Subject: Machine-tending cell with a six-axis arm

Hello,

Our customers run lathes with one operator for several machines, and they want loading that keeps going through a break. Please design a cell that stands beside the machine: a six-axis arm, and a guarded cabinet with a parts tray that the operator fills by hand and can see into. We would build 40 a year. The arm must be our own design, because we promise spares for fifteen years; its controller may be bought.

The blanks are round, 70 to 90 mm across and up to 3 kg. One filling is at least 25 blanks, and the tray must carry 1,300 N at a height between 900 and 1,150 mm. The arm carries 12 kg at its tool flange, everything included, reaches 1,300 mm from its turning axis to its wrist, and repeats to 0.1 mm. The lathe must not wait for a trip to the tray between unloading and loading.

There is 2,400 x 1,600 mm of floor, with the operator's panel folded in. Our machine skates carry 1,200 kg. The hall supplies 400 V three-phase at 16 A, of which the cell may draw 2 kW, and air at 6 bar. It is 5 to 40 °C there. Finished parts drip coolant: catch 20 litres, and keep it off the electrics.

The operator's side needs a guard that withstands a person leaning on it with 500 N, and access only while the arm is stopped. Our own fence closes the other open sides, and the lathe's stop chain must be tied in. EN ISO 10218 and EN 60204-1 apply.

We aim at 60,000 euros to make a cell, with no more than 40,000 euros once for tooling. We have machining, sheet-metal, welding and painting shops, and the usual outside suppliers of castings, forgings, mouldings, extrusions, printed parts, gears and drives.

Regards,
Head of Automation

**Design reasoning**

**What decides the design**

The arm is sized fully stretched with 12 kg, the guard for 500 N at its far end, and the tray for 1,300 N. Floor space and tooling money settle most of the rest.

**1. Everything under the tray**
The controller is about 600 x 430 x 490 mm. A separate cabinet at the end would lengthen the cell from 2,106 to over 2,500 mm, past the 2,400 limit. So controller and switchgear stand below the tray, which puts the tray at 1,008 mm.

**2. A leaning arm on a short pedestal**
The pedestal projects 450 mm. On an upright arm the shoulder axis would lie 133 mm from the cabinet. Leaning the arm back 15° makes this 255 mm on the same pedestal, and leaves room to fold. The price is a steady torque on J1.

A mineral-cast pedestal of this size weighs 0.45 x 1.0 x 0.42 m x 2,400 kg/m³ = 450 kg, against about 170 kg in steel plate. The cell would reach about 1,290 kg. Plate wins: a 25 mm seat on two cheeks and two ribs, with a 4 mm pad milled flat after welding and two 8 mm dowels.

**3. Links and drives**
Links of 614 and 640 mm with a 200 mm elbow offset and a shoulder 155 mm forward reach 155 + 614 + √(640² + 200²) = 1,440 mm. Holding torques use estimated link masses, with the load 192 mm beyond the wrist centre:

- J1, sideways on the slope: (52 x 0.09 + 72 x 0.155 + 55.6) x 9.81 x sin 15° = 181 N m, where 55.6 kg m is the sum in J2's line; rated 280.
- J2: (25 x 0.30 + 23 x 0.71 + 8 x 1.11 + 4 x 1.28 + 12 x 1.48) x 9.81 = 545 N m; rated 600.
- J3: (23 x 0.10 + 8 x 0.50 + 4 x 0.67 + 12 x 0.86) x 9.81 = 189 N m; rated 245.
- J4: 12 x 9.81 x 0.192 = 23 N m, plus about 1 N m for the wrist; rated 30.
- J5: the same; rated 26.
- J6, one blank 149 mm off the axis: 3 x 9.81 x 0.149 = 4.4 N m; rated 15.

J1 to J3 have cycloidal reducers with their own main bearings, J4 and J5 strain-wave gears. Every motor has a brake.

J2's peak of 1,500 N m alone, across the diagonal of the 260 mm bolt square, pulls one M16 foot bolt with 1,500 / 0.368 = 4.1 kN.

**4. Castings where the shape is hollow**
Base, turret, lower arm, elbow housing and forearm are sand-cast: at 40 a year patterns are affordable, and cores make the cable rooms. The base is grey iron; turret, elbow and forearm are A356 aluminium. The lower arm is ductile iron, because each swing of J1 twists it to and fro across an open window. Gear seats are machined after casting, and steel rings spread the screws' pull on the aluminium at J2, J3 and J4.

**5. Lines through the joints**
Lines wound round the outside would have to follow 340° at J1. A spur stage beside J1 frees its axis for a 42 mm bore. Twelve motor cables, one air tube and one signal lead fill 431 / 42² = 24% of it. All but the four motor cables of J1 and J2 then climb the lower arm in a 34 mm conduit.

Five tubes and two sensor leads pass through forearm and wrist. A gearbox on the flange's axis would block them, so J6 is driven from the side by a 54:20 bevel pair. A liner with a 44.8 mm bore keeps lines and grease apart.

**6. Two grippers back to back**
One takes the finished part; the flange turns 180° and the other loads the blank. Estimated at 5.7 kg, they leave 12 − 5.7 − 2 x 3 = 0.3 kg.

Each 60 mm piston pushes 2,827 mm² x 0.6 MPa = 1,696 N. Through 40° wedge pins that is 1,696 / 3 / tan 40° = 674 N a jaw. With half lost to friction and a grip coefficient of 0.15, three jaws hold 150 N; a 3 kg blank at 3 g needs 88 N. Jaws move 6.7 mm, and the finger sliders carry their range from 62 to 109 mm. In steps of 6 mm the opened fingers would clear some diameters, such as 73 mm, by less than 1 mm a side. So each rail has a second row of threads, half a step further out, and the sliders move by 3 mm at a time. With 1 mm of the jaws' travel kept for closing on the blank, that leaves at least 6.7 − 3 − 1 = 2.7 mm a side on blanks of 70 to 90 mm. Check valves keep the grip when air is dumped.

**7. A wet tray over dry switchgear**
The tray is 8 mm aluminium on six legs. Its acetal grid has 30 pockets of 98 x 136 mm. From 5 to 40 °C the grid moves 438 mm x 35 K x 87 x 10⁻⁶/K = 1.3 mm against the plate at its corner screws, so shoulder screws hold it in slots with 3 mm of play.

The drain's bore lies 9 mm above the floor of the stainless pan, so about 7 litres stay behind. Walls 30 mm high would leave room for less than 16 litres above them; at 38 mm the pan takes 906 x 900 x 27 mm = 22.0 litres above the bore. The steel table below is sealed at its rim and cable port, and the pan round the legs' screws.

**8. A sliding door on the guard**
A hinged door 1,025 mm wide would swing well past the 1,600 mm depth. This one slides 940 mm along the guard's two beams. With 500 N at the far post shared by both, each sees 250 N x 1.09 m = 273 N m; at a screw hole (2,600 mm³) that is about 105 MPa in S235. A person leaning at one beam's height may load it alone: 545 N m, or 210 MPa, still under the yield point of 235 MPa.

A spring-locked switch holds the door until the arm is parked and its drives are off. Door, emergency stop, lathe and fence have two-channel stop circuits.

**9. No moulds**
Moulds for four arm covers, at an assumed 10,000 euros each, would use up the tooling money before the first pattern. Covers, conduit clamp and liner are printed in nylon powder.

**Making**

- Frame, hood and guard tubes: S235, sawn, drilled in jigs, welded, powder-coated.
- Plates, cladding, doors, roof: laser-cut, bent where needed; large edges brushed by hand.
- Pan and wedge covers: stainless, laser-cut; switchgear plate: galvanised.
- Castings: machined in two to four set-ups, with stock on the milled faces.
- Wrist, carrier and fingers' aluminium pieces: milled. Flange, tubes, trunnion, adapter: turned.
- Gripper bodies and pistons: turned, then milled or drilled; jaws: milled from 42CrMo4.
- J1 and J4 spur gears: hobbed, case-hardened, ground.
- Panes: routed polycarbonate. Grid: laser-cut acetal.
- Bought: motors, reducers, bevel pair, bearings, seals, belts, controller, switchgear, valves, door guides, panel and its arm.

**Assembly and service**

1. Weld the frame, mill and ream the pad, coat, fit the feet.
2. Fit controller, switchgear, gland plates and service door; then table, pan and tray.
3. Build the arm upward from the base; tension the wrist belts by sliding their motors.
4. Pull in the lines, close the covers, fit valves and grippers.
5. Lower the arm onto its dowels and bolt it down.
6. Fit hood, guard, panes, loading door, switch, tower and panel.
7. Wire up and test both stop channels.

J1 to J3 have grease plugs. The encoder battery is behind the base's connector plate, and the switchgear behind the service door.

**Check against the brief**

- Payload 12 kg: to be tested. With estimated link masses the holding torque suffices on all axes, with 9% in hand at J2 and about 8% at J5; the links must be weighed, and the arm run at full acceleration.
- Reach 1,300 mm: met, 1,440 mm.
- Repeatability 0.1 mm: to be tested.
- No trip between unloading and loading: met, by the second gripper.
- Blanks 70 to 90 mm, 3 kg, 25 a filling: number is met, with 30 pockets; weight is open until the grippers are weighed, and above 6.0 kg their carrier must be lightened; safe pick-up is missed as it stands. The pockets separate blanks but do not centre them: a closer grid must be cut for each diameter. As the grid itself moves by up to 1.3 mm, the fingers' clearance leaves 2.7 − 1.3 = 1.4 mm a side for the blank's play in its pocket, the grid's play on its screws and the arm's error.
- Tray 1,300 N: met for strength. Even without its middle legs the plate sees about 1,300 N x 760 mm / 8 / 8,533 mm³ = 14 MPa, of 240; the table, loaded at mid-span, 1,300 N x 854 mm / 4 / 9,376 mm³ = 30 MPa, of 235. The tray's sag, about 3 mm, is to be tested. Height: met, 1,008 mm, between 900 and 1,150.
- Sight of the tray: met, through three panes, each 738 x 814 mm clear. Filling by hand: to be tried, as the last row lies about 860 mm in from the door's track; if that is too far, the tray must pull out.
- Floor: met, 2,106 x 1,325 mm over switch handle, air coupling and folded panel; the supply cable comes on top.
- Mass: met, 1,009 kg of 1,200. Getting it onto the skates safely: missed. There are no fork pockets or lifting eyes, so it must be jacked onto the skates. So tall a cell can tip off a jack: the frame needs welded jacking points, placed once its centre of mass is worked out.
- Supply: met by the ratings; controller 1.5 kVA plus 24 V x 10 A = 1.74 kVA, under 2 kW. Short peaks, when several axes speed up at once, are to be measured. Air 6 bar: met, as the grip's 88 N needs about 3.5 bar.
- Coolant 20 litres: met, 22.0 above the drain's bore, even with the 7 litres below it left in the pan.
- Dry electrics, 5 to 40 °C: to be tested. The wrist depends on a carefully bedded liner.
- Guard 500 N: met for the beams by calculation; their screws, the hood's sheet that holds them and the door's pane in its rubber are to be tested. Access only when stopped, and both standards: to be tested with the site's fence.
- Spares for fifteen years: open. The arm's own parts can be made again from our drawings; for motors, reducers and bevel pair, the makers must commit to supply before release.
- 60,000 and 40,000 euros: not costed; drives, controller and patterns must first be priced. Stock tube, sand castings and printed covers serve them.

The model that follows does not yet have the jacking points or the closer grids. The jacking points and the makers' commitment to spares hold up its release. The grids can be cut as you name your diameters.

design.py (build123d, millimetres) builds the pieces and their assembly, and ends with product, the parts list, where each made piece names the folder of its shop programs. Its other words: bodies: what moves as one, the first standing still; joins: how the copies of a body hold; joints: a tree, each at 0 in the pose drawn; stops: copies that meet at the end of a range; loops: pins that close a linkage; couples: gears, screws, belts and cables; cables: drawn only; order: each copy with the way it comes from, and how far; show: about six seconds of the product at work; carries: the load of its use; yearly: how many are made in a year; spec: the ratings, loads, sizes and flows of such a product; drives: what moves each axis; tools: tool points with their payload. Part 1 of 6:

FILE: design.py
"""Machine-tending cell: a six-axis arm with two grippers on a leaning pedestal, beside a glazed cabinet with a parts tray."""

import functools
import math
from bisect import bisect
from collections import namedtuple
from itertools import accumulate

from build123d import *


# ---------------------------------------------------------------- holes and seats, as data

WAYS = {"+X": (1, 0, 0), "-X": (-1, 0, 0), "+Y": (0, 1, 0), "-Y": (0, -1, 0), "+Z": (0, 0, 1), "-Z": (0, 0, -1)}
PITCH = {3: 0.5, 4: 0.7, 5: 0.8, 6: 1.0, 8: 1.25, 10: 1.5, 16: 2.0}
TAP_DRILL = {3: 2.5, 4: 3.3, 5: 4.2, 6: 5.0, 8: 6.8, 10: 8.5, 16: 14.0}
CLEAR = {3: 3.4, 4: 4.5, 5: 5.5, 6: 6.6, 8: 9, 10: 11, 16: 18}
HEAD_ROOM = {3: 6.5, 4: 8, 5: 10, 6: 11, 8: 14, 10: 18}
RIVET_NUTS = {4: (6, 8), 5: (7, 9), 6: (9, 11), 8: (11, 13)}  # hole, and length as set
LEAD_IN, PRESS, TIGHT = 0.6, 0.02, 0.08  # the interference of bearings and dowels, and of the cable tubes

# face: the way its mouth looks; at: where the mouth lies along that axis; points: on the two other axes, in the order x, y, z; tip: the drill's angle
Holes = namedtuple("Holes", "kind face at points d depth head sink tip", defaults=(0, 0, 140))
JIG_TIP = 118
# all that stands above `at` inside the outline is milled away; reach: how high it stands
Flat = namedtuple("Flat", "face at outline reach")
# a bent sheet: the corners of one face in its section, with the thickness to the left of them, and its run along z
Fold = namedtuple("Fold", "corners thickness radius z0 z1")


def clear(face, at, points, screw, depth, sink=0):
    """Through holes for screws, counterbored by sink."""
    return Holes("through", face, at, points, CLEAR[screw], depth, HEAD_ROOM[screw] if sink else 0, sink)


def tapped(face, at, points, screw, depth, through=False, tip=140):
    return Holes("tap through" if through else "tap", face, at, points, screw, depth, tip=tip)


def nutted(face, at, points, screw, wall=3):
    """Holes for rivet nuts, where a wall is too thin for a thread."""
    return Holes("through", face, at, points, RIVET_NUTS[screw][0], wall)


def seat(face, at, point, d, depth):
    """A finished bore with a flat floor and a lead-in."""
    return Holes("seat", face, at, [point], d, depth)


def slip(d):
    """The H7 seat that a bought unit's spigot slides into."""
    return d + 0.03


def pinned(face, at, points, d, depth, tight=True, through=False, tip=140):
    """Reamed holes for dowels, which are pressed into one piece and slide into the other."""
    return Holes("ream through" if through else "ream", face, at, points, d + (-PRESS if tight else PRESS), depth, tip=tip)


def zero_mark(face, at, point):
    """One of the two dimples that stand in line across a joint at its zero; they tell the motor's turn, and its encoder the rest"""
    return Holes("blind", face, at, [point], 3, 2, tip=JIG_TIP)


def recess(face, at, points, d, depth):
    return Holes("recess", face, at, points, d, depth)


def ring(d, count, start=0, about=(0, 0), step=None):
    turns = [math.radians(start + k * (step or 360 / count)) for k in range(count)]
    return [(about[0] + d / 2 * math.cos(t), about[1] + d / 2 * math.sin(t)) for t in turns]


def grid(us, vs):
    return [(u, v) for u in us for v in vs]


def oblong(u0, v0, u1, v1, r=0):
    return [(u0, v0, r), (u1, v0, r), (u1, v1, r), (u0, v1, r)]


def around(centre, w, h, r=0):
    return oblong(centre[0] - w / 2, centre[1] - h / 2, centre[0] + w / 2, centre[1] + h / 2, r)


def moved(points, du, dv):
    return [(u + du, v + dv, *rest) for u, v, *rest in points]


# ---------------------------------------------------------------- cabinet and pedestal

WIDTH, DEPTH, SEAM, HEIGHT = 1050, 1020, 920, 1980
SHEET, GAP = 3, 2
EDGE_BREAK = 0.3  # the cut edges of pieces too large for the tumbler are brushed off by hand before welding and coating
SKIRT, NOTCH, NOTCH_WIDTH = 15, 70, 80
TUBE, TUBE_WALL, TUBE_RADIUS = 80, 5, 10  # frame tube
BULKHEAD, TABLE, FLOOR, FOOT_PLATE = 8, 8, 12, 16  # plate thicknesses
FOOT_Z = NOTCH + 12
FRAME_LOW, FRAME_HIGH = FOOT_Z + FOOT_PLATE, SEAM - TABLE
POST_X = (BULKHEAD + TUBE / 2, WIDTH - SHEET - TUBE / 2)
POST_Y = (SHEET + TUBE / 2, DEPTH - SHEET - TUBE / 2)
RAIL_Z = (FRAME_LOW + TUBE / 2, FRAME_HIGH - TUBE / 2)
LONG_RAIL, CROSS_RAIL = POST_X[1] - POST_X[0] - TUBE, POST_Y[1] - POST_Y[0] - TUBE
FLOOR_TOP = FRAME_LOW + TUBE + FLOOR
CLAD_TOP = SEAM - GAP
STRIP, STILE = 80, 115
VENT = 6

LEAN, NOSE, RIDGE = 15, 450, 555  # the pedestal's slope, its reach and its height at the cabinet
SLOPE = math.tan(math.radians(LEAN))
CHEEK, SKIN, SKIN_RADIUS = 10, 6, 8
SEAT_PLATE, SEAT_FROM, SEAT_TO = 25, -150, 230  # under the skin, along the slope from the arm's axis
PAD, PAD_STOCK = 4, 2  # on the skin, under the arm's foot: it is milled flat after welding
PAD_PLUGS = grid((-70, 70), (-70, 100))  # holes for the plug welds that hold its middle down
RIB_Y = (250, 640)
PEDESTAL_FOLD = Fold([(-GAP, RIDGE - GAP * SLOPE), (-NOSE, RIDGE - NOSE * SLOPE), (-NOSE, NOTCH)], SKIN, SKIN_RADIUS, CHEEK - DEPTH, -CHEEK)
FEET = [(POST_X[1], POST_Y[0]), (POST_X[1], POST_Y[1]), (SKIN + TUBE / 2 - NOSE, CHEEK + TUBE / 2), (SKIN + TUBE / 2 - NOSE, DEPTH - CHEEK - TUBE / 2)]
OUTRIGGER = (-8, DEPTH + TUBE / 2)
FOOT_THREAD = tapped("+Z", FOOT_PLATE, [(0, 0)], 16, FOOT_PLATE, True)

GLAND_X, GLAND_Z, GLAND_PLATE = 872, (267, 446), (62, 174)
GLAND_SCREWS = grid((-17, 17), (-75, 75))
GLAND_HOLES, AIR_HOLE, GLAND_D, AIR_D, THREAD_PLAY = [(0, 53), (0, 18), (0, -17)], (0, -49), 20, 12, 0.4
REAR_BLANK_AT, REAR_BLANK, REAR_BLANK_SCREWS = (1018, 380), (52, 126), [(0, -52), (0, 52)]
HARNESS_PORT, HARNESS_PORT_SIZE = (790, 690), (132, 56)  # in the bulkhead: y, z; the connectors' hoods pass it
ENTRY, ENTRY_DEEP, ENTRY_SCREWS = (164, 80), 12, grid((-74, 74), (-30, 30))  # the split frame that closes it
ENTRY_WAYS = {"earth": (-44, 6), "power": (-16, 18), "signal": (16, 14), "air": (42, 8)}  # place and diameter
PANEL_PORT, TABLE_PORT, PORT_D = (890, 345), (945, 905), 32  # for the leads to the console and to the roof
ROOF_LEADS, ROOF_LEAD_D = (-5, 5), 6
TABLE_GAP, SEAL_HIGH, SEAL_SQUEEZE = 3, 6, 0.6  # round the table, for its seal

SERVICE_LOW, SERVICE_HIGH = 200, 832
HINGE_X, HINGE_Y, HINGE_Z = WIDTH - STILE, DEPTH + 8, (272, 760)
HINGE_SCREWS = grid((24,), (-16, 16))
STILE_HOLES, STILE_HOLE_D = grid((1036,), (132, 712)), 10
LOCK_AT, CAM = (152, 516), 3
STOP_X, STOP_Z = STILE + 3, (SERVICE_LOW + 20, SERVICE_HIGH - 20)  # the tube that the service door shuts against
SERVICE_FOLD = Fold([(DEPTH - 22, SERVICE_LOW + 3), (DEPTH, SERVICE_LOW + 3), (DEPTH, SERVICE_HIGH - 3), (DEPTH - 22, SERVICE_HIGH - 3)], SHEET, SHEET, STILE + 3, WIDTH - STILE - 3)

# ---------------------------------------------------------------- hood, loading door, guard, panel

HOOD_LOW = SEAM + 1
HOOD_TUBE, HOOD_WALL = 40, 3
HOOD_POSTS = grid((2 * SHEET + HOOD_TUBE / 2, WIDTH - SHEET - HOOD_TUBE / 2), (SHEET + HOOD_TUBE / 2, DEPTH - SHEET - HOOD_TUBE / 2))
SILL, SILL_LEG, SILL_WALL, SILL_SCREWS, SILL_GAUGE = HOOD_POSTS[2][0] - HOOD_POSTS[0][0] - HOOD_TUBE, 30, 5, (-400, 0, 400), 19
WINDOW, WINDOW_RADIUS, WINDOW_Z, PROFILE, PANE = (792, 868), 102, 1442, 27, 5
OPENING = (WINDOW[0] - 18, WINDOW[1] - 18, WINDOW_RADIUS - 9)
GLASS = (WINDOW[0] - 38, WINDOW[1] - 38, WINDOW_RADIUS - 19)
GRIP_OF_RUBBER = 0.8  # the profile's grooves are narrower than what they take
HATCH = oblong(70, 1000, 985, 1895, 10)
ROOF_FOLD = Fold([(WIDTH - SHEET, HEIGHT), (0, HEIGHT), (0, HEIGHT - 60)], SHEET, SHEET, SHEET - DEPTH, -SHEET)
TOWER_AT, TOWER_D, TOWER_BASE, LAMP = (995, 860), 70, 110, 58
TOWER_SCREWS, ROOF_PORT = [(-21, 0), (21, 0)], 16
INTERLOCK_AT, INTERLOCK_LEAD = (1031, 1012), (1028, 898)
INTERLOCK_SCREWS = [(0, -70), *grid((-7, 7), (-8,))]  # one at its tail, and two toward its head, over the hollow of the hood's post
BLADE, BLADE_IN, BLADE_Z, BOLT_D, BOLT_X, BOLT_LIFT = (16, 3), 25, HEIGHT + 20, 6, INTERLOCK_AT[0] - 1, 9  # the tongue's blade in the switch, and the bolt that drops through it

BAR, BAR_DEPTH, BAR_WALL = 40, 30, 3  # guard tube
GUARD_X, GUARD_IN, GUARD_LOW, MIDDLE_Z, TOP_Z = -1020, -50, 40, 965, HEIGHT - BAR / 2
GUARD_Y, GUARD_END = DEPTH + BAR_DEPTH / 2, 1005
GUARD_BAY = GUARD_IN - GUARD_X - 2 * BAR
UPPER_BAY, LOWER_BAY = TOP_Z - MIDDLE_Z - BAR, MIDDLE_Z - GUARD_LOW - 1.5 * BAR
FILLER_LOW = 240
GUARD_LUG, LUG_X, LUG_Z = (12, 30, 42), GUARD_X + 8, (1010, 1880)
MESH, WIRE = 40, 3  # the wires are drawn straight, without their crimp
BEAM_SCREWS = (90, 390, 690, 940)
GUARD_SCREWS = grid((-340, -120), (GUARD_LOW + BAR / 2,))  # inside the bottom rail, into the pedestal
TRACK, TRACK_X, TRACK_HIGH = 1900, -900, 12
TRACK_SCREWS = [20 + 60 * k for k in (1, 6, 11, 15, 19, 23, 27, 31)]  # of the rail's holes at a pitch of 60, those without a screw are left off
DOOR_X, DOOR_Y, DOOR_TRAVEL = (-15, 1010), DEPTH + BAR_DEPTH + 20, 940
DOOR_FOLD = Fold([(DOOR_Y - 18, 925), (DOOR_Y + SHEET, 925), (DOOR_Y + SHEET, HEIGHT + 6), (DOOR_Y - 18, HEIGHT + 6)], SHEET, SHEET, *DOOR_X)
DOOR_WINDOW_X, CARRIAGE_X, CARRIAGE, CARRIAGE_SCREWS = 500, (128, 892), 100, (-38, 38)
HANDLE_X, HANDLE_Z = 962, (1070, 1560)
TONGUE_AT, TONGUE_SCREWS = (982, DOOR_Y - 11), [(-14, 0), (14, 0)]
JAMB_FOLD = Fold([(WIDTH - 1, DEPTH + SHEET), (DOOR_X[1] + SHEET, DEPTH + SHEET), (DOOR_X[1] + SHEET, DOOR_Y + 12), (DOOR_X[1] - 22, DOOR_Y + 12)], SHEET, SHEET, 925, HEIGHT)
JAMB_SCREWS = grid((WIDTH - 15,), (1020, 1290, 1870))

SWIVEL_AT, SWIVEL_Z, SWIVEL_SCREWS = (-205, DEPTH + 110), PANEL_PORT[1], grid((-54, 54), (-55, 55))
BOOM, BOOM_ANGLE, BOOM_Z, CONSOLE_Z = 285, 160, 480, 1292
CONSOLE, SCREEN, SCREEN_Z = (530, 120, 410), (420, 286), 240
STOP_AT, START_AT, KEY_AT, BUTTON_D = (-205, 52), (-128, 52), (-92, 52), 22
SCREEN_SCREWS = grid((6 - SCREEN[0] / 2, SCREEN[0] / 2 - 6), (-100, 100))  # from inside the console

# ---------------------------------------------------------------- tray and switchgear

TRAY, TRAY_AT, TRAY_Z, TRAY_PLATE, GRID_PLATE = 800, (495, DEPTH / 2), 1008, 8, 5
POCKET, POCKET_PITCH, COLUMNS, ROWS = (98, 136), (118, 154), 6, 5
POCKETS = grid([(k - (COLUMNS - 1) / 2) * POCKET_PITCH[0] for k in range(COLUMNS)], [(k - (ROWS - 1) / 2) * POCKET_PITCH[1] for k in range(ROWS)])
LOADED = [POCKETS[ROWS * column + row] for column, first in ((1, 2), (3, 0), (5, 0)) for row in range(first, ROWS)]
MIDDLE_LEGS = grid((0,), (-POCKET_PITCH[1] / 2, POCKET_PITCH[1] / 2))
TRAY_LEGS = grid((-380, 380), (-330, 330)) + MIDDLE_LEGS
PAN_X, PAN_Y, PAN_HIGH, PAN_SHEET, DRAIN_AT = (12, 922), (58, DEPTH - 58), 38, 2, (920, 14)  # it holds 22 l above the bore of its cock, which stands over the pedestal
PAN_FOLD = Fold([(PAN_X[0], PAN_HIGH), (PAN_X[0], 0), (PAN_X[1], 0), (PAN_X[1], PAN_HIGH)], PAN_SHEET, PAN_SHEET, -PAN_Y[1], -PAN_Y[0])
LEG_SEAL = 10  # the O-ring under each leg, round its screw
LEG_D, LEG = 30, TRAY_Z - TRAY_PLATE - SEAM - PAN_SHEET
BLANK_D, BLANK_BORE, BLANK_HIGH = 64, 46, 58

CONTROLLER, CONTROLLER_AT = (598, 427, 490), (395, 640)
CONTROLLER_SCREWS = grid((-250, 250), (-232, 232))
BOARD_X, BOARD_Y = (702, 962), 700  # the mounting plate of the switchgear
SWITCH_FOLD = Fold([(BOARD_Y, RAIL_Z[1] + BAR / 2), (BOARD_Y, FLOOR_TOP), (BOARD_Y + 70, FLOOR_TOP)], SHEET, SHEET, *BOARD_X)
SWITCH_FEET = grid((750, 914), (BOARD_Y + 45,))
STAY_SCREWS = (740, 924)  # they hold the plate's top to a stay on the frame
DIN_X, DIN_Z, DIN_SCREWS = 832, (730, 570, 420), (-116, 116)
AIR_UNIT_AT, AIR_UNIT_SCREWS = (DIN_X, 290), [(-70, 0), (70, 0)]
MAIN_SWITCH_AT, MAIN_SWITCH = (895, 730), (64, 56, 66)  # in the end panel
FAN_AT, FAN, FAN_DEEP, FAN_SCREWS = (790, 868), 120, 38, grid((-52.5, 52.5), (-52.5, 52.5))  # blows in through the floor, just inside the service door
AIR_SLOTS = [around((445, z), 200, 10, 4) for z in range(290, 450, 20)]  # in the bulkhead, under the pedestal
FLOOR_EARTH, DOOR_EARTH = (930, 820), (880, 250)
# on the rails: row, place, width, height, depth
DEVICES = {"Breaker": (0, -14, 72, 86, 70), "Power supply": (0, 60, 62, 124, 117), "Safety relay": (1, -95, 23, 100, 114),
           "Interface block": (1, -36, 80, 56, 48), "Cell controller": (1, 62, 90, 100, 75), "Terminal block": (2, 0, 160, 56, 48)}

# ---------------------------------------------------------------- arm: axes and pose

ARM_X, ARM_Y = -288, 450
SHOULDER_OUT, SHOULDER_UP, LOWER_ARM, ELBOW_UP, FOREARM, FLANGE_OUT = 155, 450, 614, 200, 640, 100
POSE = {"J1": 7, "J2": -10, "J3": -57.5, "J5": 32.5, "J6": 2}  # J1 from the tray's side; the arm's own zero faces the machine tool
SHOULDER = (SHOULDER_OUT, SHOULDER_UP)

# servomotors: flange square, flange thickness, length, spigot, bolt circle, screw, shaft, shaft length, diameter of the power plug
Servo = namedtuple("Servo", "side flange length spigot circle screw shaft reach plug")
BIG, MIDDLE, SMALL = Servo(130, 12, 165, 110, 145, 8, 24, 55, 26), Servo(100, 10, 130, 95, 115, 6, 19, 40, 21), Servo(60, 7, 115, 50, 70, 5, 11, 28, 21)
BEND_SERVO = Servo(40, 8, 122, 30, 46, 4, 8, 20, 12)  # J5 and J6
KEYS = {24: (8, 3.3), 19: (6, 2.8), 12: (4, 1.8), 11: (4, 1.8), 10: (3, 1.4), 8: (3, 1.4)}  # DIN 6885: width, height over the shaft

# cycloidal reducers from the carrier's face: body, flange, flange from and to, length, carrier, case bolt circle and screw, carrier bolt circle and screw
Cyclo = namedtuple("Cyclo", "body flange low high length carrier circle screw inner_circle inner_screw")
TURN_GEAR, SHOULDER_GEAR, ELBOW_GEAR = Cyclo(182, 222, 40, 64, 90, 140, 204, 8, 110, 10), Cyclo(156, 183, 28, 48, 68, 124, 170, 8, 86, 10), Cyclo(113, 133, 26, 44, 62, 94, 123, 5, 72, 8)
TURN_RATIO, SHOULDER_RATIO, ELBOW_RATIO, ROLL_RATIO, BEND_RATIO, TWIST_RATIO = 32.54, 121, 105, 30, 50, 10
# steel rings spread the pull of the screws that carry J2, J3 and J4 over the milled aluminium: bore, outside, thickness
SHOULDER_RING, ELBOW_RING, FORE_RING = (66, 106, 4), (52, 91, 4), (54, 76, 2)
CLOCK_ANGLE, CLOCK_PIN = 30, (6, 16)  # the diamond pin in the carriers of J2 and J3: its shank and its whole length
CLOCK_HEAD, CLOCK_LAND, CLOCK_END_PLAY = 8, 1.6, 0.1  # its head and the width of its two lands (as DIN 6321 C), and the room over its end

# base
FOOT, FOOT_HIGH, FOOT_BOLTS, BASE_R, BASE_HIGH, DECK, BOX_Y = 300, 20, grid((-130, 130), (-130, 130)), 148, 160, 76, 235
STOCK = 3  # what the castings carry on their milled faces
DECK_UNDER, CABLE_TUBE = 56, 48  # the deck that carries the reducer, and the tube for the cables
TURN_SCREWS, SPOT_FACE = ring(TURN_GEAR.inner_circle, 9), (20, 2)  # the screws of the reducer's carrier, and the milled seats of their heads
TUBE_SEAL = (CABLE_TUBE, 62, 8)  # on this tube, and on the wrist's liner
PORT_SCREWS = grid((-122, 0, 122), (20, 144))
PORT_PLATE, PORT_WALL, PORT_Z, BASE_EARTH = (270, 144), 5, 82, (-62, 134)
PORT_Y = BOX_Y + PORT_WALL
# the heavy connectors for power (size 24 B) and signals (10 B): place, flange, cut-out, screw centres, length of the hood
Socket = namedtuple("Socket", "at flange window screws hood")
SOCKETS = [Socket((38, 112), (140, 43), (112, 35), grid((-65, 65), (-16, 16)), 120), Socket((60, 50), (93, 43), (65, 35), grid((-41.5, 41.5), (-16, 16)), 73)]
BASE_AIR, SOCKET_HIGH = (-20, 50), 88  # on the plate behind the base
FOOT_PINS, FOOT_PIN, FOOT_PIN_SUNK = [(138, 92), (-138, -92)], (8, 40), 24
STOP_R, STOP_PIN, STOP_RIB = 123, (12, 50), (118, 24, 155)  # a pin under the turret meets a rib in the base (from, width, top) 2.5 degrees behind each end of the range of J1
BATTERY_AT, BATTERY_SCREWS = (-66, 52), [(-26, 0), (26, 0)]
PCB_AT, PCB, PCB_SCREWS, PCB_PLUG, STANDOFF = (-62, 102), (70, 44), grid((-30, 30), (-17, 17)), 20, 10
BASE_CUTS = {
    "sole": Flat("-Z", 0, oblong(-160, -160, 160, 250), STOCK),
    "bolts": clear("-Z", 0, FOOT_BOLTS, 16, FOOT_HIGH + 1),
    "tube": seat("-Z", DECK_UNDER, (0, 0), CABLE_TUBE, DECK - DECK_UNDER + STOCK + 1),
    "carrier": clear("-Z", DECK_UNDER, TURN_SCREWS, TURN_GEAR.inner_screw, DECK - DECK_UNDER + STOCK + 4),
    "spot faces": recess("-Z", DECK_UNDER, TURN_SCREWS, *SPOT_FACE),
    "dowels": pinned("-Z", 0, grid(*zip(*FOOT_PINS)), FOOT_PIN[0], FOOT_HIGH + 2, False, True),  # the casting is also screwed down by these for milling
    "pilot": seat("+Z", DECK + 4, (0, 0), slip(TURN_GEAR.carrier), 4),
    "washers": recess("+Z", FOOT_HIGH + 2, FOOT_BOLTS, 32, 3),
    "port": Flat("+Y", BOX_Y, oblong(-155, -15, 155, 175), STOCK + 1),
    "port screws": tapped("+Y", BOX_Y, PORT_SCREWS, 5, 10, tip=JIG_TIP),
    "zero": zero_mark("+X", BASE_R - 3.5, (0, BASE_HIGH - 8)),
}

# turret
TURN_FACE, HUB_R, SKIRT_R, SKIRT_LOW, SKIRT_HIGH = DECK + TURN_GEAR.high, 114, 151, 165, 198
TURN_MODULE, TURN_TEETH, TURN_WHEEL_Z = 1.5, (26, 88), DECK + TURN_GEAR.length + 5  # the spur stage that leaves the turn's axis free for the cables
TURN_CENTRES, TURN_MOTOR_ANGLE, TURN_MOTOR_Z = TURN_MODULE * sum(TURN_TEETH) / 2, 100, 210
TURN_MOTOR_AT = ring(2 * TURN_CENTRES, 1, TURN_MOTOR_ANGLE)[0]
GEAR_ROOF, TURRET_FLOOR = 190, 206
SHOULDER_NEAR, SHOULDER_FAR, SHOULDER_WEB, SHOULDER_R = -52, 55, -28, 90
SIDE_Y, LID_Z, BUFFER_AT, BUFFER_Y, MOTOR_PORT = -135, 262, (-87, 305), -96, (118, 300)
TURN_PLUG_AT, TURN_OUTLET_AT, SHOULDER_OUTLET_AT = (-15, 181), (52, 181), (SHOULDER_OUT, 20)
BOX_PLUG_AT, LID_CAP_AT, LID_CAP = (-150, 186), (-168, -104), (22, 16)
# along z: x from, to; y from, to; fullness; parting
NECK_ROWS = [(185, -96, 142, -122, 96, 2.3, 0), (225, -60, 168, -112, 84, 2.4, 0), (268, -8, 188, -96, 70, 2.6, 0), (295, 28, 201, -76, 62, 2.9, 0),
             (325, 54, 212, -58, 55, 3.3, 0), (385, 74, 234, -47, 48, 4, 0), (440, 76, 236, -45, 46, 4, 0)]
NECK_ROOM = [(TURRET_FLOOR, 50, 140, -72, 50, 3, 0), (250, 50, 164, -78, 52, 3, 0), (290, 54, 184, -62, 48, 3, 0), (325, 68, 198, -45, 43, 3.3, 0), (366, 82, 212, -38, 38, 4, 0)]
CABLE_BOX = [(-208, LID_Z + 4.5, 4), (-186, 192, 20), (-166, 168, 10), (-66, 168, 4), (-66, LID_Z + 4.5, 4)]
SIDE_OUTLINE = [(-168, 243, 5), (-132, 198, 40), (-88, 170, 40), (38, 170, 10), (38, 246, 30), (14, 282, 20), (-10, 294, 8), (-24, 277, 20), (-86, 251, 40)]
SIDE_WAY = [(-140, 236, 4), (-112, TURRET_FLOOR, 6), (22, TURRET_FLOOR, 6), (22, 246, 10), (2, 268, 8), (-18, 262, 10), (-82, 238, 20)]
SIDE_SCREWS = [(-150, 235), (-84, 184), (22, 184), (-6, 280), (-62, 252)]
LID, LID_SCREWS = oblong(-206, -132, -108, 66, 8), grid((-196, -117), (-122, 56)) + [(-196, -33)]
TURRET_CUTS = {
    "sole": Flat("-Z", TURN_FACE, around((0, 0), 250, 250, 124), 7),
    "case": seat("-Z", TURN_FACE, (0, 0), slip(TURN_GEAR.body), TURN_GEAR.length - TURN_GEAR.high + 2),
    "wheel": recess("-Z", TURN_FACE + TURN_GEAR.length - TURN_GEAR.high + 2, [(0, 0)], 142, GEAR_ROOF - DECK - TURN_GEAR.length - 2),
    "seal": seat("-Z", GEAR_ROOF, (0, 0), *TUBE_SEAL[1:]),
    "tube": recess("-Z", GEAR_ROOF + TUBE_SEAL[2], [(0, 0)], CABLE_TUBE + 4, 12),
    "case screws": tapped("-Z", TURN_FACE, ring(TURN_GEAR.circle, 12, 25), TURN_GEAR.screw, 18),
    "motor pad": Flat("+Z", TURN_MOTOR_Z, around(TURN_MOTOR_AT, 112, 112, 12), 90),
    "spigot": seat("+Z", TURN_MOTOR_Z, TURN_MOTOR_AT, slip(MIDDLE.spigot), 4),
    "pinion": recess("+Z", TURN_MOTOR_Z - 4, [TURN_MOTOR_AT], 50, 40),
    "motor screws": tapped("+Z", TURN_MOTOR_Z, ring(MIDDLE.circle, 4, 45, TURN_MOTOR_AT), MIDDLE.screw, 12),
    "lid": Flat("+Z", LID_Z, oblong(-225, -155, -107, 90, 10), 5),
    "lid screws": tapped("+Z", LID_Z, LID_SCREWS, 4, 9),
    "side": Flat("-Y", SIDE_Y, oblong(-225, 150, 85, 310), 6),
    "side screws": tapped("-Y", SIDE_Y, SIDE_SCREWS, 5, 10),
    "near face": Flat("-Y", SHOULDER_NEAR - 3, around(SHOULDER, 200, 200, 99), STOCK + 1),
    "pilot": seat("-Y", SHOULDER_NEAR - 3, SHOULDER, slip(SHOULDER_GEAR.carrier), 3),
    "carrier": clear("-Y", SHOULDER_NEAR, ring(SHOULDER_GEAR.inner_circle, 9, 10, SHOULDER), SHOULDER_GEAR.inner_screw, SHOULDER_WEB - SHOULDER_NEAR),
    "input": seat("-Y", SHOULDER_NEAR, SHOULDER, 44, SHOULDER_WEB - SHOULDER_NEAR + STOCK + 1),
    "dowel": pinned("-Y", SHOULDER_NEAR, ring(SHOULDER_GEAR.inner_circle, 1, CLOCK_ANGLE, SHOULDER), CLOCK_PIN[0], CLOCK_PIN[1] / 2),
    "box plug": tapped("-Y", SIDE_Y, [BOX_PLUG_AT], 10, 12),
    "outlet": tapped("-Y", SIDE_Y, [TURN_OUTLET_AT], 10, 12),
    "outlet way": Holes("through", "-Y", SIDE_Y, [TURN_OUTLET_AT], 8, 92),
    "buffer face": recess("-Y", BUFFER_Y - 4, [BUFFER_AT], 46, 4),
    "buffer": tapped("-Y", BUFFER_Y, [BUFFER_AT], 10, 20),
    "far face": Flat("+Y", SHOULDER_FAR, around(SHOULDER, 200, 200, 99), STOCK + 1),
    "far spigot": seat("+Y", SHOULDER_FAR, SHOULDER, slip(BIG.spigot), 8),
    "well": recess("+Y", SHOULDER_FAR - 8, [SHOULDER], SHOULDER_RING[1] + 2, SHOULDER_FAR - 8 - SHOULDER_WEB),
    "far screws": tapped("+Y", SHOULDER_FAR, ring(BIG.circle, 4, 45, SHOULDER), BIG.screw, 16),
    "motor port": recess("+Y", 66, [MOTOR_PORT], 36, 32),
    "plug face": recess("+Y", SKIRT_R + 1, [TURN_PLUG_AT], 20, 4),
    "plug": tapped("+Y", SKIRT_R - 3, [TURN_PLUG_AT], 10, 12),
    "grease way": Holes("through", "+Y", SKIRT_R - 3, [TURN_PLUG_AT], 6, 42),
    "top plug face": recess("+Z", SHOULDER_UP + SHOULDER_R + 1, [SHOULDER_OUTLET_AT], 20, 4),
    "top plug": tapped("+Z", SHOULDER_UP + SHOULDER_R - 3, [SHOULDER_OUTLET_AT], 10, 12),
    "top way": Holes("through", "+Z", SHOULDER_UP + SHOULDER_R - 3, [SHOULDER_OUTLET_AT], 6, 37),
    "stop pin": pinned("-Z", SKIRT_LOW - 3, [(0, -STOP_R)], STOP_PIN[0], TURN_FACE + STOP_PIN[1] - SKIRT_LOW + 3),
    "turn zero": zero_mark("+Y", SKIRT_R, (0, SKIRT_LOW + 5)),
    "shoulder zero": zero_mark("+X", SHOULDER_OUT + SHOULDER_R - 1.5, (SHOULDER_NEAR + 4, SHOULDER_UP)),
}

# lower arm
ARM_FACE, ARM_PARTING, HUB_BOSS, HUB_BOSS_Y, CLAMP_Y = -100, -107, 112, -172, -162
# along z: x from, to; y from, to; fullness (inner, outer); parting
ARM_ROWS = [(z, x0, x1, y, ARM_FACE + (-1 if 100 < z < 500 else STOCK), (6, n), ARM_PARTING) for z, x0, x1, y, n in (
    (-97, -97, 97, -153, 6), (8, -97, 96, -153, 6), (45, -99, 82, -156, 5), (90, -102, 48, -161, 4.5), (145, -103, 18, -165, 4.5), (205, -100, 8, -165, 5),
    (380, -97, 8, -165, 5), (450, -91, 20, -164, 4.5), (520, -78, 49, -159, 4.5), (570, -70, 65, -153, 5), (606, -69, 69, -150, 5), (683, -69, 69, -150, 5))]
ARM_ROOM = [(z, x0, x1, y, ARM_FACE - 7, (5, 4), ARM_PARTING - 8) for z, x0, x1, y in (
    (96, -94, 36, -153), (145, -95, 10, -158), (205, -92, 0, -158), (380, -89, 0, -158), (450, -83, 12, -157), (500, -74, 32, -153), (536, -66, 44, -149))]
CRESCENT = [(-66, 30, 5), (-30, 66, 50), (40, 62, 4), (20, 112, 30), (-20, 136, 40), (-86, 120, 26)]
EYE = [(-54, 468, 27), (2, 456, 27), (28, 550, 27), (-28, 562, 27)]
CLAMP_AT, CLAMP_SCREWS, LUG_AT, PLUG_AT = (-46, 286), grid((-30, 30), (-22, 22)), (-84, 564), (0, 640)
CLAMP_BOSS, CLAMP_THREAD = 13, 9  # low bosses inside the wall for the clamp's screws
ELBOW = (0, LOWER_ARM)
CASE_SCREWS, CASE_SCREW_Y = ring(SHOULDER_GEAR.circle, 12, 33.75, step=-22.5), -162
CASE_SINK, DEEP_SINK = 19, 36  # three heads at the ends of the ring, by the arm's rounded edge and its window, lie deeper, on whole seats
HEAD_NOTCH = oblong(-7.5, -7.5, 30, 7.5, 7)  # it opens the first two of them to the edge, where their counterbores would leave a skin
ARM_CUTS = {
    "shoulder face": recess("+Y", ARM_FACE + 7, [(0, 0)], 214, 7),
    "elbow face": recess("+Y", ARM_FACE + STOCK + 1, [ELBOW], 150, STOCK + 1),
    "drains": Holes("through", "+Y", ARM_FACE + STOCK, [(-60, 116), (-22, 118), (-32, 488), (-4, 492)], 6.6, 16),  # drain holes, by which the casting is screwed down for milling
    "shoulder": seat("+Y", ARM_FACE, (0, 0), slip(SHOULDER_GEAR.body), 22),
    "elbow": seat("+Y", ARM_FACE, ELBOW, slip(ELBOW_GEAR.body), 20),
    "elbow screws": tapped("+Y", ARM_FACE, ring(ELBOW_GEAR.circle, 12, 15, ELBOW), ELBOW_GEAR.screw, 14),
    "lug": recess("+Y", ARM_FACE + STOCK, [LUG_AT], 16, 20),
    "shoulder screws": clear("-Y", CASE_SCREW_Y, CASE_SCREWS[2:-1], SHOULDER_GEAR.screw, ARM_FACE - CASE_SCREW_Y, CASE_SINK),
    "sunk screws": clear("-Y", CASE_SCREW_Y, CASE_SCREWS[:2] + CASE_SCREWS[-1:], SHOULDER_GEAR.screw, ARM_FACE - CASE_SCREW_Y, DEEP_SINK),
    **{f"notch {k}": Flat("-Y", CASE_SCREW_Y + DEEP_SINK, moved(HEAD_NOTCH, *p), DEEP_SINK) for k, p in enumerate(CASE_SCREWS[:2], 1)},
    "clamp pad": Flat("-Y", CLAMP_Y, around(CLAMP_AT, 130, 76, 10), 5),
    "clamp screws": tapped("-Y", CLAMP_Y, moved(CLAMP_SCREWS, *CLAMP_AT), 6, CLAMP_THREAD + 1, True),
    "plug face": recess("-Y", -152, [PLUG_AT], 20, 4),
    "plug": tapped("-Y", -148, [PLUG_AT], 10, 28, True),
    "hub plug face": recess("-Y", HUB_BOSS_Y - 1, [(0, 0)], 20, 4),  # behind the conduit
    "hub plug": tapped("-Y", HUB_BOSS_Y + 3, [(0, 0)], 10, 20, True),
    "shoulder zero": zero_mark("+X", ARM_ROWS[0][2], (ARM_PARTING, 0)),
    "elbow zero": zero_mark("-X", ARM_ROWS[-1][1], (ARM_PARTING, LOWER_ARM)),
}

# elbow housing
ELBOW_NEAR, ELBOW_FAR, ELBOW_WEB, ELBOW_R = -56, 52, -36, 67
ROLL_REAR, ROLL_MOTOR_X, ROLL_WHEEL_X, ROLL_FACE, ROLL_OUT, PASSAGE = 92, 165, 184, 272, 284, 50
ROLL_TUBE_SEAT, ROLL_TUBE_D, LINER_D = (56, 16), PASSAGE - 0.8, CABLE_TUBE  # the tubes that keep the cables off the wrist's gears
ROLL_SEAL = (48, 58, 4)  # it runs on the roll's tube, and keeps the grease out of the forearm
ELBOW_OUTLET_AT = (8, 0)
ROLL_MODULE, ROLL_TEETH = 1, (44, 88)
ROLL_AXIS, ROLL_MOTOR_AT = (0, ELBOW_UP), (-ROLL_MODULE * sum(ROLL_TEETH) / 2, ELBOW_UP)
ROLL_BODY, ROLL_FLANGE, ROLL_CIRCLE, ROLL_OUTPUT, ROLL_OUT_CIRCLE = 102, 128, 116, 84, 66  # the roll's reducer
# along x: z from, to; y from, to; fullness; parting
WEB_ROWS = [(10, -60, 58, -44, 44, 4, 0), (65, -54, 68, -46, 46, 4, 0), (116, -32, 104, -47, 47, 4, 0), (190, 36, 176, -47, 47, 4, 0), (ROLL_FACE + 7, 120, 200, -44, 44, 4, 0)]
WEB_ROOM = [(74, -42, 62, -39, 39, 4, 0), (116, -22, 92, -40, 40, 4, 0), (160, 18, 122, -40, 40, 4, 0), (215, 72, 128, -38, 38, 4, 0)]
WEB_WINDOW, WEB_LID_SCREWS, WEB_PORT = (146, 62), [(108, 28), (184, 96)], (140, 104)
ELBOW_COVER = [(80, 136, 3), (134, 76, 3), (174, 116, 20), (204, 130, 40), (258, 208, 30), (240, 252, 24), (206, 260, 40), (116, 244, 22), (106, 162, 20)]
ELBOW_COVER_Y, ELBOW_COVER_SCREWS, ELBOW_BOSS_Y = -126, [(226, 228), (214, 168)], -68
BRACKET_SCREWS = grid((-12, 12), (128,))
ELBOW_CUTS = {
    "near face": Flat("-Y", ELBOW_NEAR - 3, around((0, 0), 150, 150, 74), STOCK + 1),
    "pilot": seat("-Y", ELBOW_NEAR - 3, (0, 0), slip(ELBOW_GEAR.carrier), 3),
    "carrier": clear("-Y", ELBOW_NEAR, ring(ELBOW_GEAR.inner_circle, 9, 10), ELBOW_GEAR.inner_screw, ELBOW_WEB - ELBOW_NEAR),
    "input": seat("-Y", ELBOW_NEAR, (0, 0), 38, ELBOW_WEB - ELBOW_NEAR + STOCK + 1),
    "dowel": pinned("-Y", ELBOW_NEAR, ring(ELBOW_GEAR.inner_circle, 1, CLOCK_ANGLE), CLOCK_PIN[0], CLOCK_PIN[1] / 2),
    "boss faces": recess("-Y", ELBOW_BOSS_Y - 4, ELBOW_COVER_SCREWS, 20, 4),
    "cover screws": tapped("-Y", ELBOW_BOSS_Y, ELBOW_COVER_SCREWS, 5, 9),
    "port": recess("-Y", -49, [WEB_PORT], 24, 40),
    "far face": Flat("+Y", ELBOW_FAR, oblong(-80, -80, 220, 132, 12), STOCK + 1),
    "spigot": seat("+Y", ELBOW_FAR, (0, 0), slip(MIDDLE.spigot), 8),
    "well": recess("+Y", ELBOW_FAR - 8, [(0, 0)], ELBOW_RING[1] + 1, ELBOW_FAR - 8 - ELBOW_WEB),
    "motor screws": tapped("+Y", ELBOW_FAR, ring(MIDDLE.circle, 4, 45), MIDDLE.screw, 12),
    "lid screws": tapped("+Y", ELBOW_FAR, WEB_LID_SCREWS, 4, 8),
    "front": Flat("+X", ROLL_FACE, oblong(-75, 110, 75, 275), 6),
    "reducer": seat("+X", ROLL_FACE, ROLL_AXIS, slip(ROLL_BODY), 50),
    "reducer screws": tapped("+X", ROLL_FACE, ring(ROLL_CIRCLE, 12, 15, ROLL_AXIS), 4, 10),
    "rear": Flat("-X", ROLL_REAR, oblong(-50, 84, 45, 280, 10), 5),
    "tube": seat("-X", ROLL_REAR, ROLL_AXIS, *ROLL_TUBE_SEAT),
    "bracket screws": tapped("-X", ROLL_REAR, BRACKET_SCREWS, 6, 12),
    "motor pad": Flat("-X", ROLL_MOTOR_X, around(ROLL_MOTOR_AT, 64, 84, 10), 6),
    "roll spigot": seat("-X", ROLL_MOTOR_X, ROLL_MOTOR_AT, slip(SMALL.spigot), 32),
    "roll screws": tapped("-X", ROLL_MOTOR_X, ring(SMALL.circle, 4, 45, ROLL_MOTOR_AT), SMALL.screw, 10),
    "plug face": recess("-X", -ELBOW_R - 2, [ELBOW_OUTLET_AT], 20, 4),
    "plug": tapped("-X", 2 - ELBOW_R, [ELBOW_OUTLET_AT], 10, 20, True),
    "elbow zero": zero_mark("-X", 0.5 - ELBOW_R, (ELBOW_NEAR + 6, 0)),
    "roll zero": zero_mark("+Y", ELBOW_R - 1, (ROLL_FACE - 6, ELBOW_UP)),
}
BRACKET = 6
VALVE_FOLD = Fold([(ROLL_REAR, 140), (ROLL_REAR, 86), (-160, 86)], -BRACKET, BRACKET, -36, 46)
VALVE_AT, VALVE, VALVE_SCREWS = (-65, -5), (160, 82, 84), grid((-87, 87), (-25, 25))

# forearm
FORE_WALL, FORE_SIDE, FORK, FORK_FROM, FORE_COVER_Y = ROLL_OUT + 12, 76, 55, 522, 100
END_WALL, END_PORT = 7, 78  # it shuts the motors' room off from the wrist; the root's screws go in by its port
TOOL_LINES = list(zip(ring(24, 7, step=3 * 360 / 7), (4, 4, 4, 4, 4, 3, 3)))  # the holes in the port's grommet: five tubes and two sensor leads
# along x: z from, to; y from, to; fullness; parting
FORE_ROWS = [(x, z0, z1, -y, y, n, 0) for x, z0, z1, y, n in (
    (ROLL_OUT - 7, -63, 64, 62, 2), (298, -62, 79, 68, 3), (322, -58, 82, 78, 6), (350, -52, 82, 81, 8), (400, -47, 82, 81, 8), (500, -48, 82, 81, 8),
    (570, -55, 69, 81, 8), (632, -57, 58, 81, 8), (FOREARM + 57, -57, 57, 81, 8))]
FORE_ROOM = [(x, z0, z1, -y, y, n, 0) for x, z0, z1, y, n in (
    (FORE_WALL + 2, -50, 62, 56, 2.6), (325, -48, 74, 65, 5), (360, -43, 75, 67, 8), (420, -40, 75, 67, 8), (496, -41, 74, 67, 8), (FORK_FROM - END_WALL, -42, 72, 65, 8))]
BELT_PITCH, BELT_WIDTH, BELT_Y, PULLEY_TEETH, BELTS = 5, 9, 90, (20, 30), (475, 585)  # HTD 5M
BEND_AXIS, WRIST_MOTOR_Z, TAKE_UP = (FOREARM, 0), 45, 3  # the wrist's two motors lie across the forearm, and slide by TAKE_UP each way


def motor_at(belt):
    """Where a belt of this length puts its motor."""
    strands, step = belt - BELT_PITCH * sum(PULLEY_TEETH) / 2, BELT_PITCH * (PULLEY_TEETH[1] - PULLEY_TEETH[0]) / math.pi
    centres = (strands + math.sqrt(strands ** 2 - 2 * step ** 2)) / 4
    return round(FOREARM - math.sqrt(centres ** 2 - WRIST_MOTOR_Z ** 2), 1), WRIST_MOTOR_Z


BEND_MOTOR_AT, TWIST_MOTOR_AT = (motor_at(belt) for belt in BELTS)
MOTOR_PLATE_SCREWS = [(-30, -12), (-30, 12), (30, 0)]  # the third stands between the belt's strands
FORE_COVER = [(326, -42, 12), (560, -42, 200), (FOREARM + 50, -54, 50), (FOREARM + 50, 44, 46), (520, 73, 150), (326, 73, 12)]
FORE_PAD = FORE_SIDE + 5.5
FORE_COVER_SCREWS = [(338, -30), (338, 60), (450, -31), (586, -36), (578, 51)]
BEND_BODY, BEND_FLANGE, BEND_CIRCLE, BEND_OUTPUT, BEND_OUT_CIRCLE, BEND_SEAT = 62, 80, 71, 44, 27, 66  # the bend's reducer
TRUNNION_BEARING, TRUNNION_SPIGOT, TRUNNION_SCREWS = (65, 85, 10), (47, 4), ring(55, 4, 45)  # 6813
TWIST_BODY, TWIST_NOSE, TWIST_SHAFT, TWIST_FROM, TWIST_SCREWS = 42, 35, 12, 44, ring(32, 4)  # the twist's planetary gearbox, in the trunnion
FORE_CUTS = {
    "root": Flat("-X", ROLL_OUT - 1.5, around((0, 0), 160, 160, 40), 6),
    "pilot": seat("-X", ROLL_OUT - 1.5, (0, 0), slip(ROLL_OUTPUT), 1.5),
    "root screws": clear("-X", ROLL_OUT, ring(ROLL_OUT_CIRCLE, 8, 22.5), 5, FORE_WALL - ROLL_OUT),
    "seal": seat("-X", ROLL_OUT, (0, 0), *ROLL_SEAL[1:]),
    "ring seat": recess("+X", FORE_WALL + 4, [(0, 0)], FORE_RING[1] + 1, 4),
    **{f"{side} {name}": cut for side, face, y, motor in (("near", "-Y", -FORE_SIDE, BEND_MOTOR_AT), ("far", "+Y", FORE_SIDE, TWIST_MOTOR_AT)) for name, cut in (
        ("face", Flat(face, y, oblong(295, -75, 715, 100), 6)),
        ("window", Flat(face, y * 62 / FORE_SIDE, moved(around(motor, BEND_SERVO.side + 2 * TAKE_UP + 2, BEND_SERVO.side + BEND_SERVO.plug + 3, 4), 0, -BEND_SERVO.plug / 2), FORE_SIDE - 62)),
        ("plate screws", tapped(face, y, moved(MOTOR_PLATE_SCREWS, *motor), 4, 12, True)),
        ("cover screws", tapped(face, y, FORE_COVER_SCREWS, 4, 7)))},
    "flange room": recess("-Y", -FORE_SIDE, [BEND_AXIS], BEND_FLANGE + 1, FORE_SIDE - BEND_SEAT),
    "reducer": seat("-Y", -BEND_SEAT, BEND_AXIS, slip(BEND_BODY), BEND_SEAT - FORK + 1),
    "reducer screws": tapped("-Y", -BEND_SEAT, ring(BEND_CIRCLE, 8, 22.5, BEND_AXIS), 3, BEND_SEAT - FORK, True),
    "bearing": seat("+Y", FORE_SIDE, BEND_AXIS, TRUNNION_BEARING[1] - PRESS, TRUNNION_BEARING[2]),
    "trunnion": recess("+Y", FORE_SIDE - TRUNNION_BEARING[2], [BEND_AXIS], TRUNNION_BEARING[1] - 5, FORE_SIDE - TRUNNION_BEARING[2] - FORK + 1),
    "roll zero": zero_mark("+Y", 65.5, (ROLL_OUT + 4, 0)),
    "bend zero": zero_mark("+Z", 54.5, (FOREARM, FORK + 5)),
}

# wrist
WRIST_SIDE, WRIST_R, WRIST_FACE, HEAD_R, HEAD_END, SLOT = 52, 46, 55, 64, 92, 56
ROLLER = (60, 90, 13)  # crossed-roller bearing RB 6013
ROLLER_X, FLANGE_SEAL = WRIST_FACE - 5, (65, 80, 8)
NIP = 0.2  # the gap left under the head and under the ring gear's lip, so that their screws clamp the bearing's two rings
HEAD_FROM, FLANGE_FROM, RING_LIP, SHIM = WRIST_FACE + NIP, 30, 3.8, 0.5
RING_SCREWS, RING_PIN_AT, RING_PIN = ring(55, 8, 22.5), ring(55, 1), (3, 10)  # the ring gear is centred on the flange's inner end, screwed to it and keyed by a dowel
BEVEL_MODULE, BEVEL_TEETH, BEVEL_FACE, BEVEL_PLAY = 1.5, (20, 54), 8, 0.02  # a ground pair, set by shims to this backlash
HEAD_SCREWS = grid((-24, 24), (-46, 46))
WRIST_OUTLINE = [(-WRIST_R, -44, 44), (WRIST_FACE, -56, 0), (WRIST_FACE, 56, 0), (-WRIST_R, 44, 44)]
WRIST_CUTS = {
    "roller": seat("+X", WRIST_FACE, (0, 0), ROLLER[1] + PRESS, WRIST_FACE - ROLLER_X),
    "ring": recess("+X", ROLLER_X, [(0, 0)], 85, ROLLER_X - 8),
    "passage": recess("+X", 8, [(0, 0)], SLOT - 2, 22),
    "head screws": tapped("+X", WRIST_FACE, HEAD_SCREWS, 4, 10),
    "trunnion": seat("+Y", WRIST_SIDE, (0, 0), *TRUNNION_SPIGOT),
    "pinion": recess("+Y", WRIST_SIDE - TRUNNION_SPIGOT[1], [(0, 0)], TWIST_NOSE + 1, WRIST_SIDE - TRUNNION_SPIGOT[1] - 18),
    "trunnion screws": tapped("+Y", WRIST_SIDE, TRUNNION_SCREWS, 3, 6),
    "heads": recess("+Y", -17, ring(BEND_OUT_CIRCLE, 8, 22.5), 8, 28),
    "pilot": seat("-Y", -WRIST_SIDE, (0, 0), slip(BEND_OUTPUT), 2),
    "output screws": clear("-Y", 2 - WRIST_SIDE, ring(BEND_OUT_CIRCLE, 8, 22.5), 4, 5),
    "zero": zero_mark("+Z", 50, (0, 38)),
}
HEAD_CUTS = {
    "roller": seat("-X", HEAD_FROM, (0, 0), ROLLER[1] - PRESS, ROLLER_X + ROLLER[2] - HEAD_FROM),
    "seal": seat("+X", HEAD_END, (0, 0), FLANGE_SEAL[1], HEAD_END - ROLLER_X - ROLLER[2] + 1),
    "screws": clear("+X", HEAD_END, HEAD_SCREWS, 4, HEAD_END - HEAD_FROM, 15),
    "zero": zero_mark("+X", HEAD_END, (0, 44)),
}
TOOL_PILOT, TOOL_SCREWS = 62, ring(56, 8, 22.5)
TOOL_PIN_AT, TOOL_PIN = ring(56, 1), 4
FLANGE_HOLES = {"tool screws": tapped("+Z", FLANGE_OUT, TOOL_SCREWS, 4, 8), "tool dowel": pinned("+Z", FLANGE_OUT, TOOL_PIN_AT, TOOL_PIN, 6, False),
                "gear screws": tapped("-Z", FLANGE_FROM, RING_SCREWS, 3, 8), "gear dowel": pinned("-Z", FLANGE_FROM, RING_PIN_AT, RING_PIN[0], 6)}

# ---------------------------------------------------------------- grippers

ADAPTER, CARRIER_END, CARRIER_WIDE, CARRIER_THICK, GRIPPER_X = 12, 226, 90, 28, 192
CARRIER_X, BLOW_AT = FLANGE_OUT + ADAPTER, (151, -33)
CARRIER_SCREWS, TUBE_HOLES = [(-14, 0), (14, 0)], [(0, -19.5), (0, 19.5)]
CARRIER_PINS, GRIPPER_PINS = [(17, -9), (-17, 9)], ring(82, 2, 120, step=120)
GRIPPER_D, GRIPPER_HIGH, CYLINDER, ROD, STROKE, WEDGE = 94, 54, 60, 32, 8, 40
GUIDE_D, GUIDE_FROM = 104, 33  # the jaws' guides run from the rod's bore to the rim of this collar
GRIPPER_SCREWS, JAW_ANGLES = ring(78, 3, 60), (0, 120, 240)

CAP, PISTON, JAW_LOW, JAW_STEP, JAW_TOP = 6, 8, 42, 49, 59
PISTON_Z, CYLINDER_TOP = CAP + STROKE / 2, CAP + PISTON + STROKE
JAW_NECK, JAW_FOOT, JAW_FROM, JAW_NOSE, JAW_TO, JAW_SCREWS = 14, 26, 10, 20, 60, [(40, 0), (51, 0)]
PIN_WAY, PIN_WAY_LOW = oblong(8, -4, 25, 4, 4), 31  # under each jaw, for its pin
WEDGE_COVER, WEDGE_COVER_SCREWS = (60, 2), ring(46, 3, 60)  # the jaws' noses slide under it
PIN_D, PIN_PLAY, PIN_LENGTH, PIN_SUNK, PIN_AT = 6, 0.05, 30, 8, (11, 35.5)  # the slanted pins of the wedge: radius and height at which they leave it
JAW_STROKE = STROKE * math.tan(math.radians(WEDGE))
PORTS, SENSOR_PORT = [(215, CAP + 0.7), (265, CYLINDER_TOP - 1.2)], (20, 39)  # angle, height; the lower port opens through the shoulder of the cap's seat
RAIL_SIZE, SLIDER_SIZE, PLATE_SIZE = (18, 108, 22, 22), (54, 90, 36, 13), (31, 90, 22, 14)  # from, to, width, height
FINGER_SCREWS, FINGER_R, FINGER_D, FINGER = [(64, 5), (82, 5)], 39, 10, 54
HALF_STEP_SCREWS = [(x, -y) for x, y in FINGER_SCREWS]  # the same screws go here for the places in between
SLIDER_SCREW, SLIDER_STEP, SLIDER_PLACES = 4, 6, 4  # the places take parts of 62 to 109 across; a second row of threads halves the step, so the opened fingers clear all blanks of 70 to 90 well
RAIL_TAPS, KNOB_AT = grid(range(FINGER_SCREWS[0][0], FINGER_SCREWS[1][0] + SLIDER_PLACES * SLIDER_STEP, SLIDER_STEP), (FINGER_SCREWS[0][1],)), (72, -9)
HALF_STEP_TAPS = [(x + SLIDER_STEP / 2, -y) for x, y in RAIL_TAPS[:-1]]
ADAPTER_HOLES = {
    "tool": clear("+Z", ADAPTER, TOOL_SCREWS, 4, ADAPTER, 5),
    "carrier": tapped("+Z", ADAPTER, CARRIER_SCREWS, 8, ADAPTER, True),
    "tubes": Holes("through", "+Z", ADAPTER, TUBE_HOLES, 11, ADAPTER),
    "carrier dowels": pinned("+Z", ADAPTER, CARRIER_PINS, TOOL_PIN, 8),
    "flange dowel": pinned("+Z", ADAPTER, TOOL_PIN_AT, TOOL_PIN, ADAPTER, through=True),
}
ADAPTER_ZERO = zero_mark("+Y", 36, (0, 0))
CARRIER_HOLES = {
    "heads": recess("+X", CARRIER_END, CARRIER_SCREWS, HEAD_ROOM[8], CARRIER_END - CARRIER_X - 60),
    "screws": clear("-X", CARRIER_X, CARRIER_SCREWS, 8, 60),
    "dowels": pinned("-X", CARRIER_X, CARRIER_PINS, TOOL_PIN, 10, False),
    "gripper dowels": pinned("-Z", -CARRIER_THICK / 2, moved(GRIPPER_PINS, GRIPPER_X, 0), TOOL_PIN, CARRIER_THICK, through=True),
    "grippers": tapped("+Z", CARRIER_THICK / 2, moved(GRIPPER_SCREWS, GRIPPER_X, 0), 6, CARRIER_THICK, True),
    "nozzle": tapped("-Y", -CARRIER_WIDE / 2, [(BLOW_AT[0], 0)], 8, 10, tip=JIG_TIP),
    "feed": tapped("-Z", -CARRIER_THICK / 2, [BLOW_AT], 5, 12),
}
GRIPPER_HOLES = {"screw holes": clear("+Z", GRIPPER_HIGH, GRIPPER_SCREWS, 6, GRIPPER_HIGH, 16), "cover screws": tapped("+Z", GRIPPER_HIGH, WEDGE_COVER_SCREWS, 3, 6),
                 "dowels": pinned("-Z", 0, GRIPPER_PINS, TOOL_PIN, 7, False)}
JAW_HOLES = tapped("+Z", JAW_TOP, JAW_SCREWS, 5, 10)
RAIL_HOLES = {"jaw": clear("+Z", RAIL_SIZE[3], JAW_SCREWS, 5, RAIL_SIZE[3], 10), "slider": tapped("+Z", RAIL_SIZE[3], RAIL_TAPS + HALF_STEP_TAPS, SLIDER_SCREW, 10)}
SLIDER_HOLES = clear("+Z", SLIDER_SIZE[3], FINGER_SCREWS + HALF_STEP_SCREWS, SLIDER_SCREW, SLIDER_SIZE[3])
KNOB_THREAD = tapped("+Y", SLIDER_SIZE[2] / 2, [KNOB_AT], 4, 7, True)
PLATE_HOLES = {"slider": clear("+Z", PLATE_SIZE[3], FINGER_SCREWS, SLIDER_SCREW, PLATE_SIZE[3], 6), "half step": clear("+Z", PLATE_SIZE[3], HALF_STEP_SCREWS, SLIDER_SCREW, PLATE_SIZE[3], 6), "finger": clear("-Z", 0, [(FINGER_R, 0)], 5, PLATE_SIZE[3], 6)}


# ---------------------------------------------------------------- modelling helpers


def spot(face, at, point):
    """The point in space of a hole's mouth."""
    u, v = point[:2]
    return Vector({"X": (at, u, v), "Y": (u, at, v), "Z": (u, v, at)}[face[-1]])


def outline(corners, axis="Z", at=0):
    """A face across the axis from its corners (u, v, radius)."""
    points, arcs = [spot(axis, at, c) for c in corners], []
    for k, corner in enumerate(corners):
        here, r = points[k], corner[2] if len(corner) > 2 else 0
        back, on = (points[k - 1] - here).normalized(), (points[(k + 1) % len(points)] - here).normalized()
        half = math.radians(back.get_angle(on)) / 2
        leg = r / math.tan(half)
        arcs.append((here + back * leg, here + (back + on).normalized() * (r / math.sin(half) - r), here + on * leg) if r else (here, None, here))
    edges = []
    for (start, middle, end), following in zip(arcs, arcs[1:] + arcs[:1]):
        edges += [Edge.make_three_point_arc(start, middle, end)] if middle is not None else []
        edges += [Edge.make_line(end, following[0])] if (end - following[0]).length > 1e-6 else []
    return Face(Wire(edges))


def inset(corners, by):
    """The same corners, moved inward."""
    area = sum(a[0] * b[1] - b[0] * a[1] for a, b in zip(corners, corners[1:] + corners[:1]))
    out = []
    for a, b, c in zip(corners[-1:] + corners[:-1], corners, corners[1:] + corners[:1]):
        first, second = Vector(b[0] - a[0], b[1] - a[1]).normalized(), Vector(c[0] - b[0], c[1] - b[1]).normalized()
        shift = Vector(-first.Y - second.Y, first.X + second.X) * (math.copysign(1, area) * by / (1 + first.dot(second)))
        r = b[2] if len(b) > 2 else 0
        out.append((b[0] + shift.X, b[1] + shift.Y, r and max(r - by * math.copysign(1, area * first.cross(second).Z), 1)))
    return out


def prism(corners, axis, start, end):
    return Solid.extrude(outline(corners, axis, start), Vector(WAYS["+" + axis]) * (end - start))


def stacked(corners, axis, levels):
    """A solid through the outline at each (level, inset): draft, chamfers and crowns."""
    return Solid.make_loft([outline(inset(corners, by), axis, at).outer_wire() for at, by in levels], ruled=True)


def drafted(corners, axis, start, end, parting=0, angle=1.5):
    """A cast block, widest at the parting."""
    return stacked(corners, axis, [(at, abs(at - parting) * math.tan(math.radians(angle))) for at in sorted({start, end, min(max(parting, start), end)})])


def ridged(solid, axis, at, way, angle=1.5):
    """Gives draft along y to an end face: the solid ends at a ridge on the parting, on the side that `way` (1 or -1) points to."""
    fall = way * 300 * math.tan(math.radians(angle))
    corners = [(at, 0), (at - fall, 300), (at + way * 60, 300), (at + way * 60, -300), (at - fall, -300)]
    return solid.cut(prism(corners, "Z", -300, 300) if axis == "X" else prism([c[::-1] for c in corners], "X", -300, 300))


def rod(d, axis, start, end, point=(0, 0)):
    return Solid.make_cylinder(d / 2, abs(end - start), Plane(spot(axis, min(start, end), point), z_dir=WAYS["+" + axis]))


def turned(profile, axis="Z", point=(0, 0)):
    """A profile of (radius, level[, corner radius]) revolved about the axis."""
    solid = Solid.revolve(outline(profile, "Y"), 360, Axis.Z)
    return solid.moved(Plane(spot(axis, 0, point), x_dir=(0, 0, 1) if axis != "Z" else (1, 0, 0), z_dir=WAYS["+" + axis]).location)


def brick(x0, y0, z0, x1, y1, z1):
    return Solid.make_box(x1 - x0, y1 - y0, z1 - z0, Plane((x0, y0, z0)))


def hole_profile(h):
    """Radius and depth along one hole, from its mouth."""
    r, cone = h.d / 2, math.tan(math.radians(90 - h.tip / 2))
    mouth = [(h.head / 2, 0), (h.head / 2, h.sink), (r, h.sink)] if h.sink else [(r + LEAD_IN, 0), (r, LEAD_IN)] if h.kind == "seat" else [(r, 0)]
    if h.kind == "tap":
        core, end = TAP_DRILL[h.d] / 2, h.depth + 2.5 * PITCH[h.d]
        return [(0, 0), *mouth, (r, h.depth), (core, h.depth), (core, end), (0, end + core * cone)]
    if h.kind == "ream":
        return [(0, 0), *mouth, (r, h.depth), (r - 0.05, h.depth), (r - 0.05, h.depth + 1), (0, h.depth + 1 + (r - 0.05) * cone)]
    return [(0, 0), *mouth, (r, h.depth), (0, h.depth + r * cone * (h.kind == "blind"))]


def removed(cut):
    """The solids that a flat or a set of holes takes away."""
    if isinstance(cut, Flat):
        return [prism(cut.outline, cut.face[1], cut.at, cut.at + cut.reach * sum(WAYS[cut.face]))]
    tool = turned([(r, -depth) for r, depth in hole_profile(cut)])
    return [tool.moved(Plane(spot(cut.face, cut.at, p), z_dir=WAYS[cut.face]).location) for p in cut.points]


def machine(*cuts):
    """Takes flats and holes out of the part that is being built."""
    add([solid for cut in cuts for solid in removed(cut)], mode=Mode.SUBTRACT)
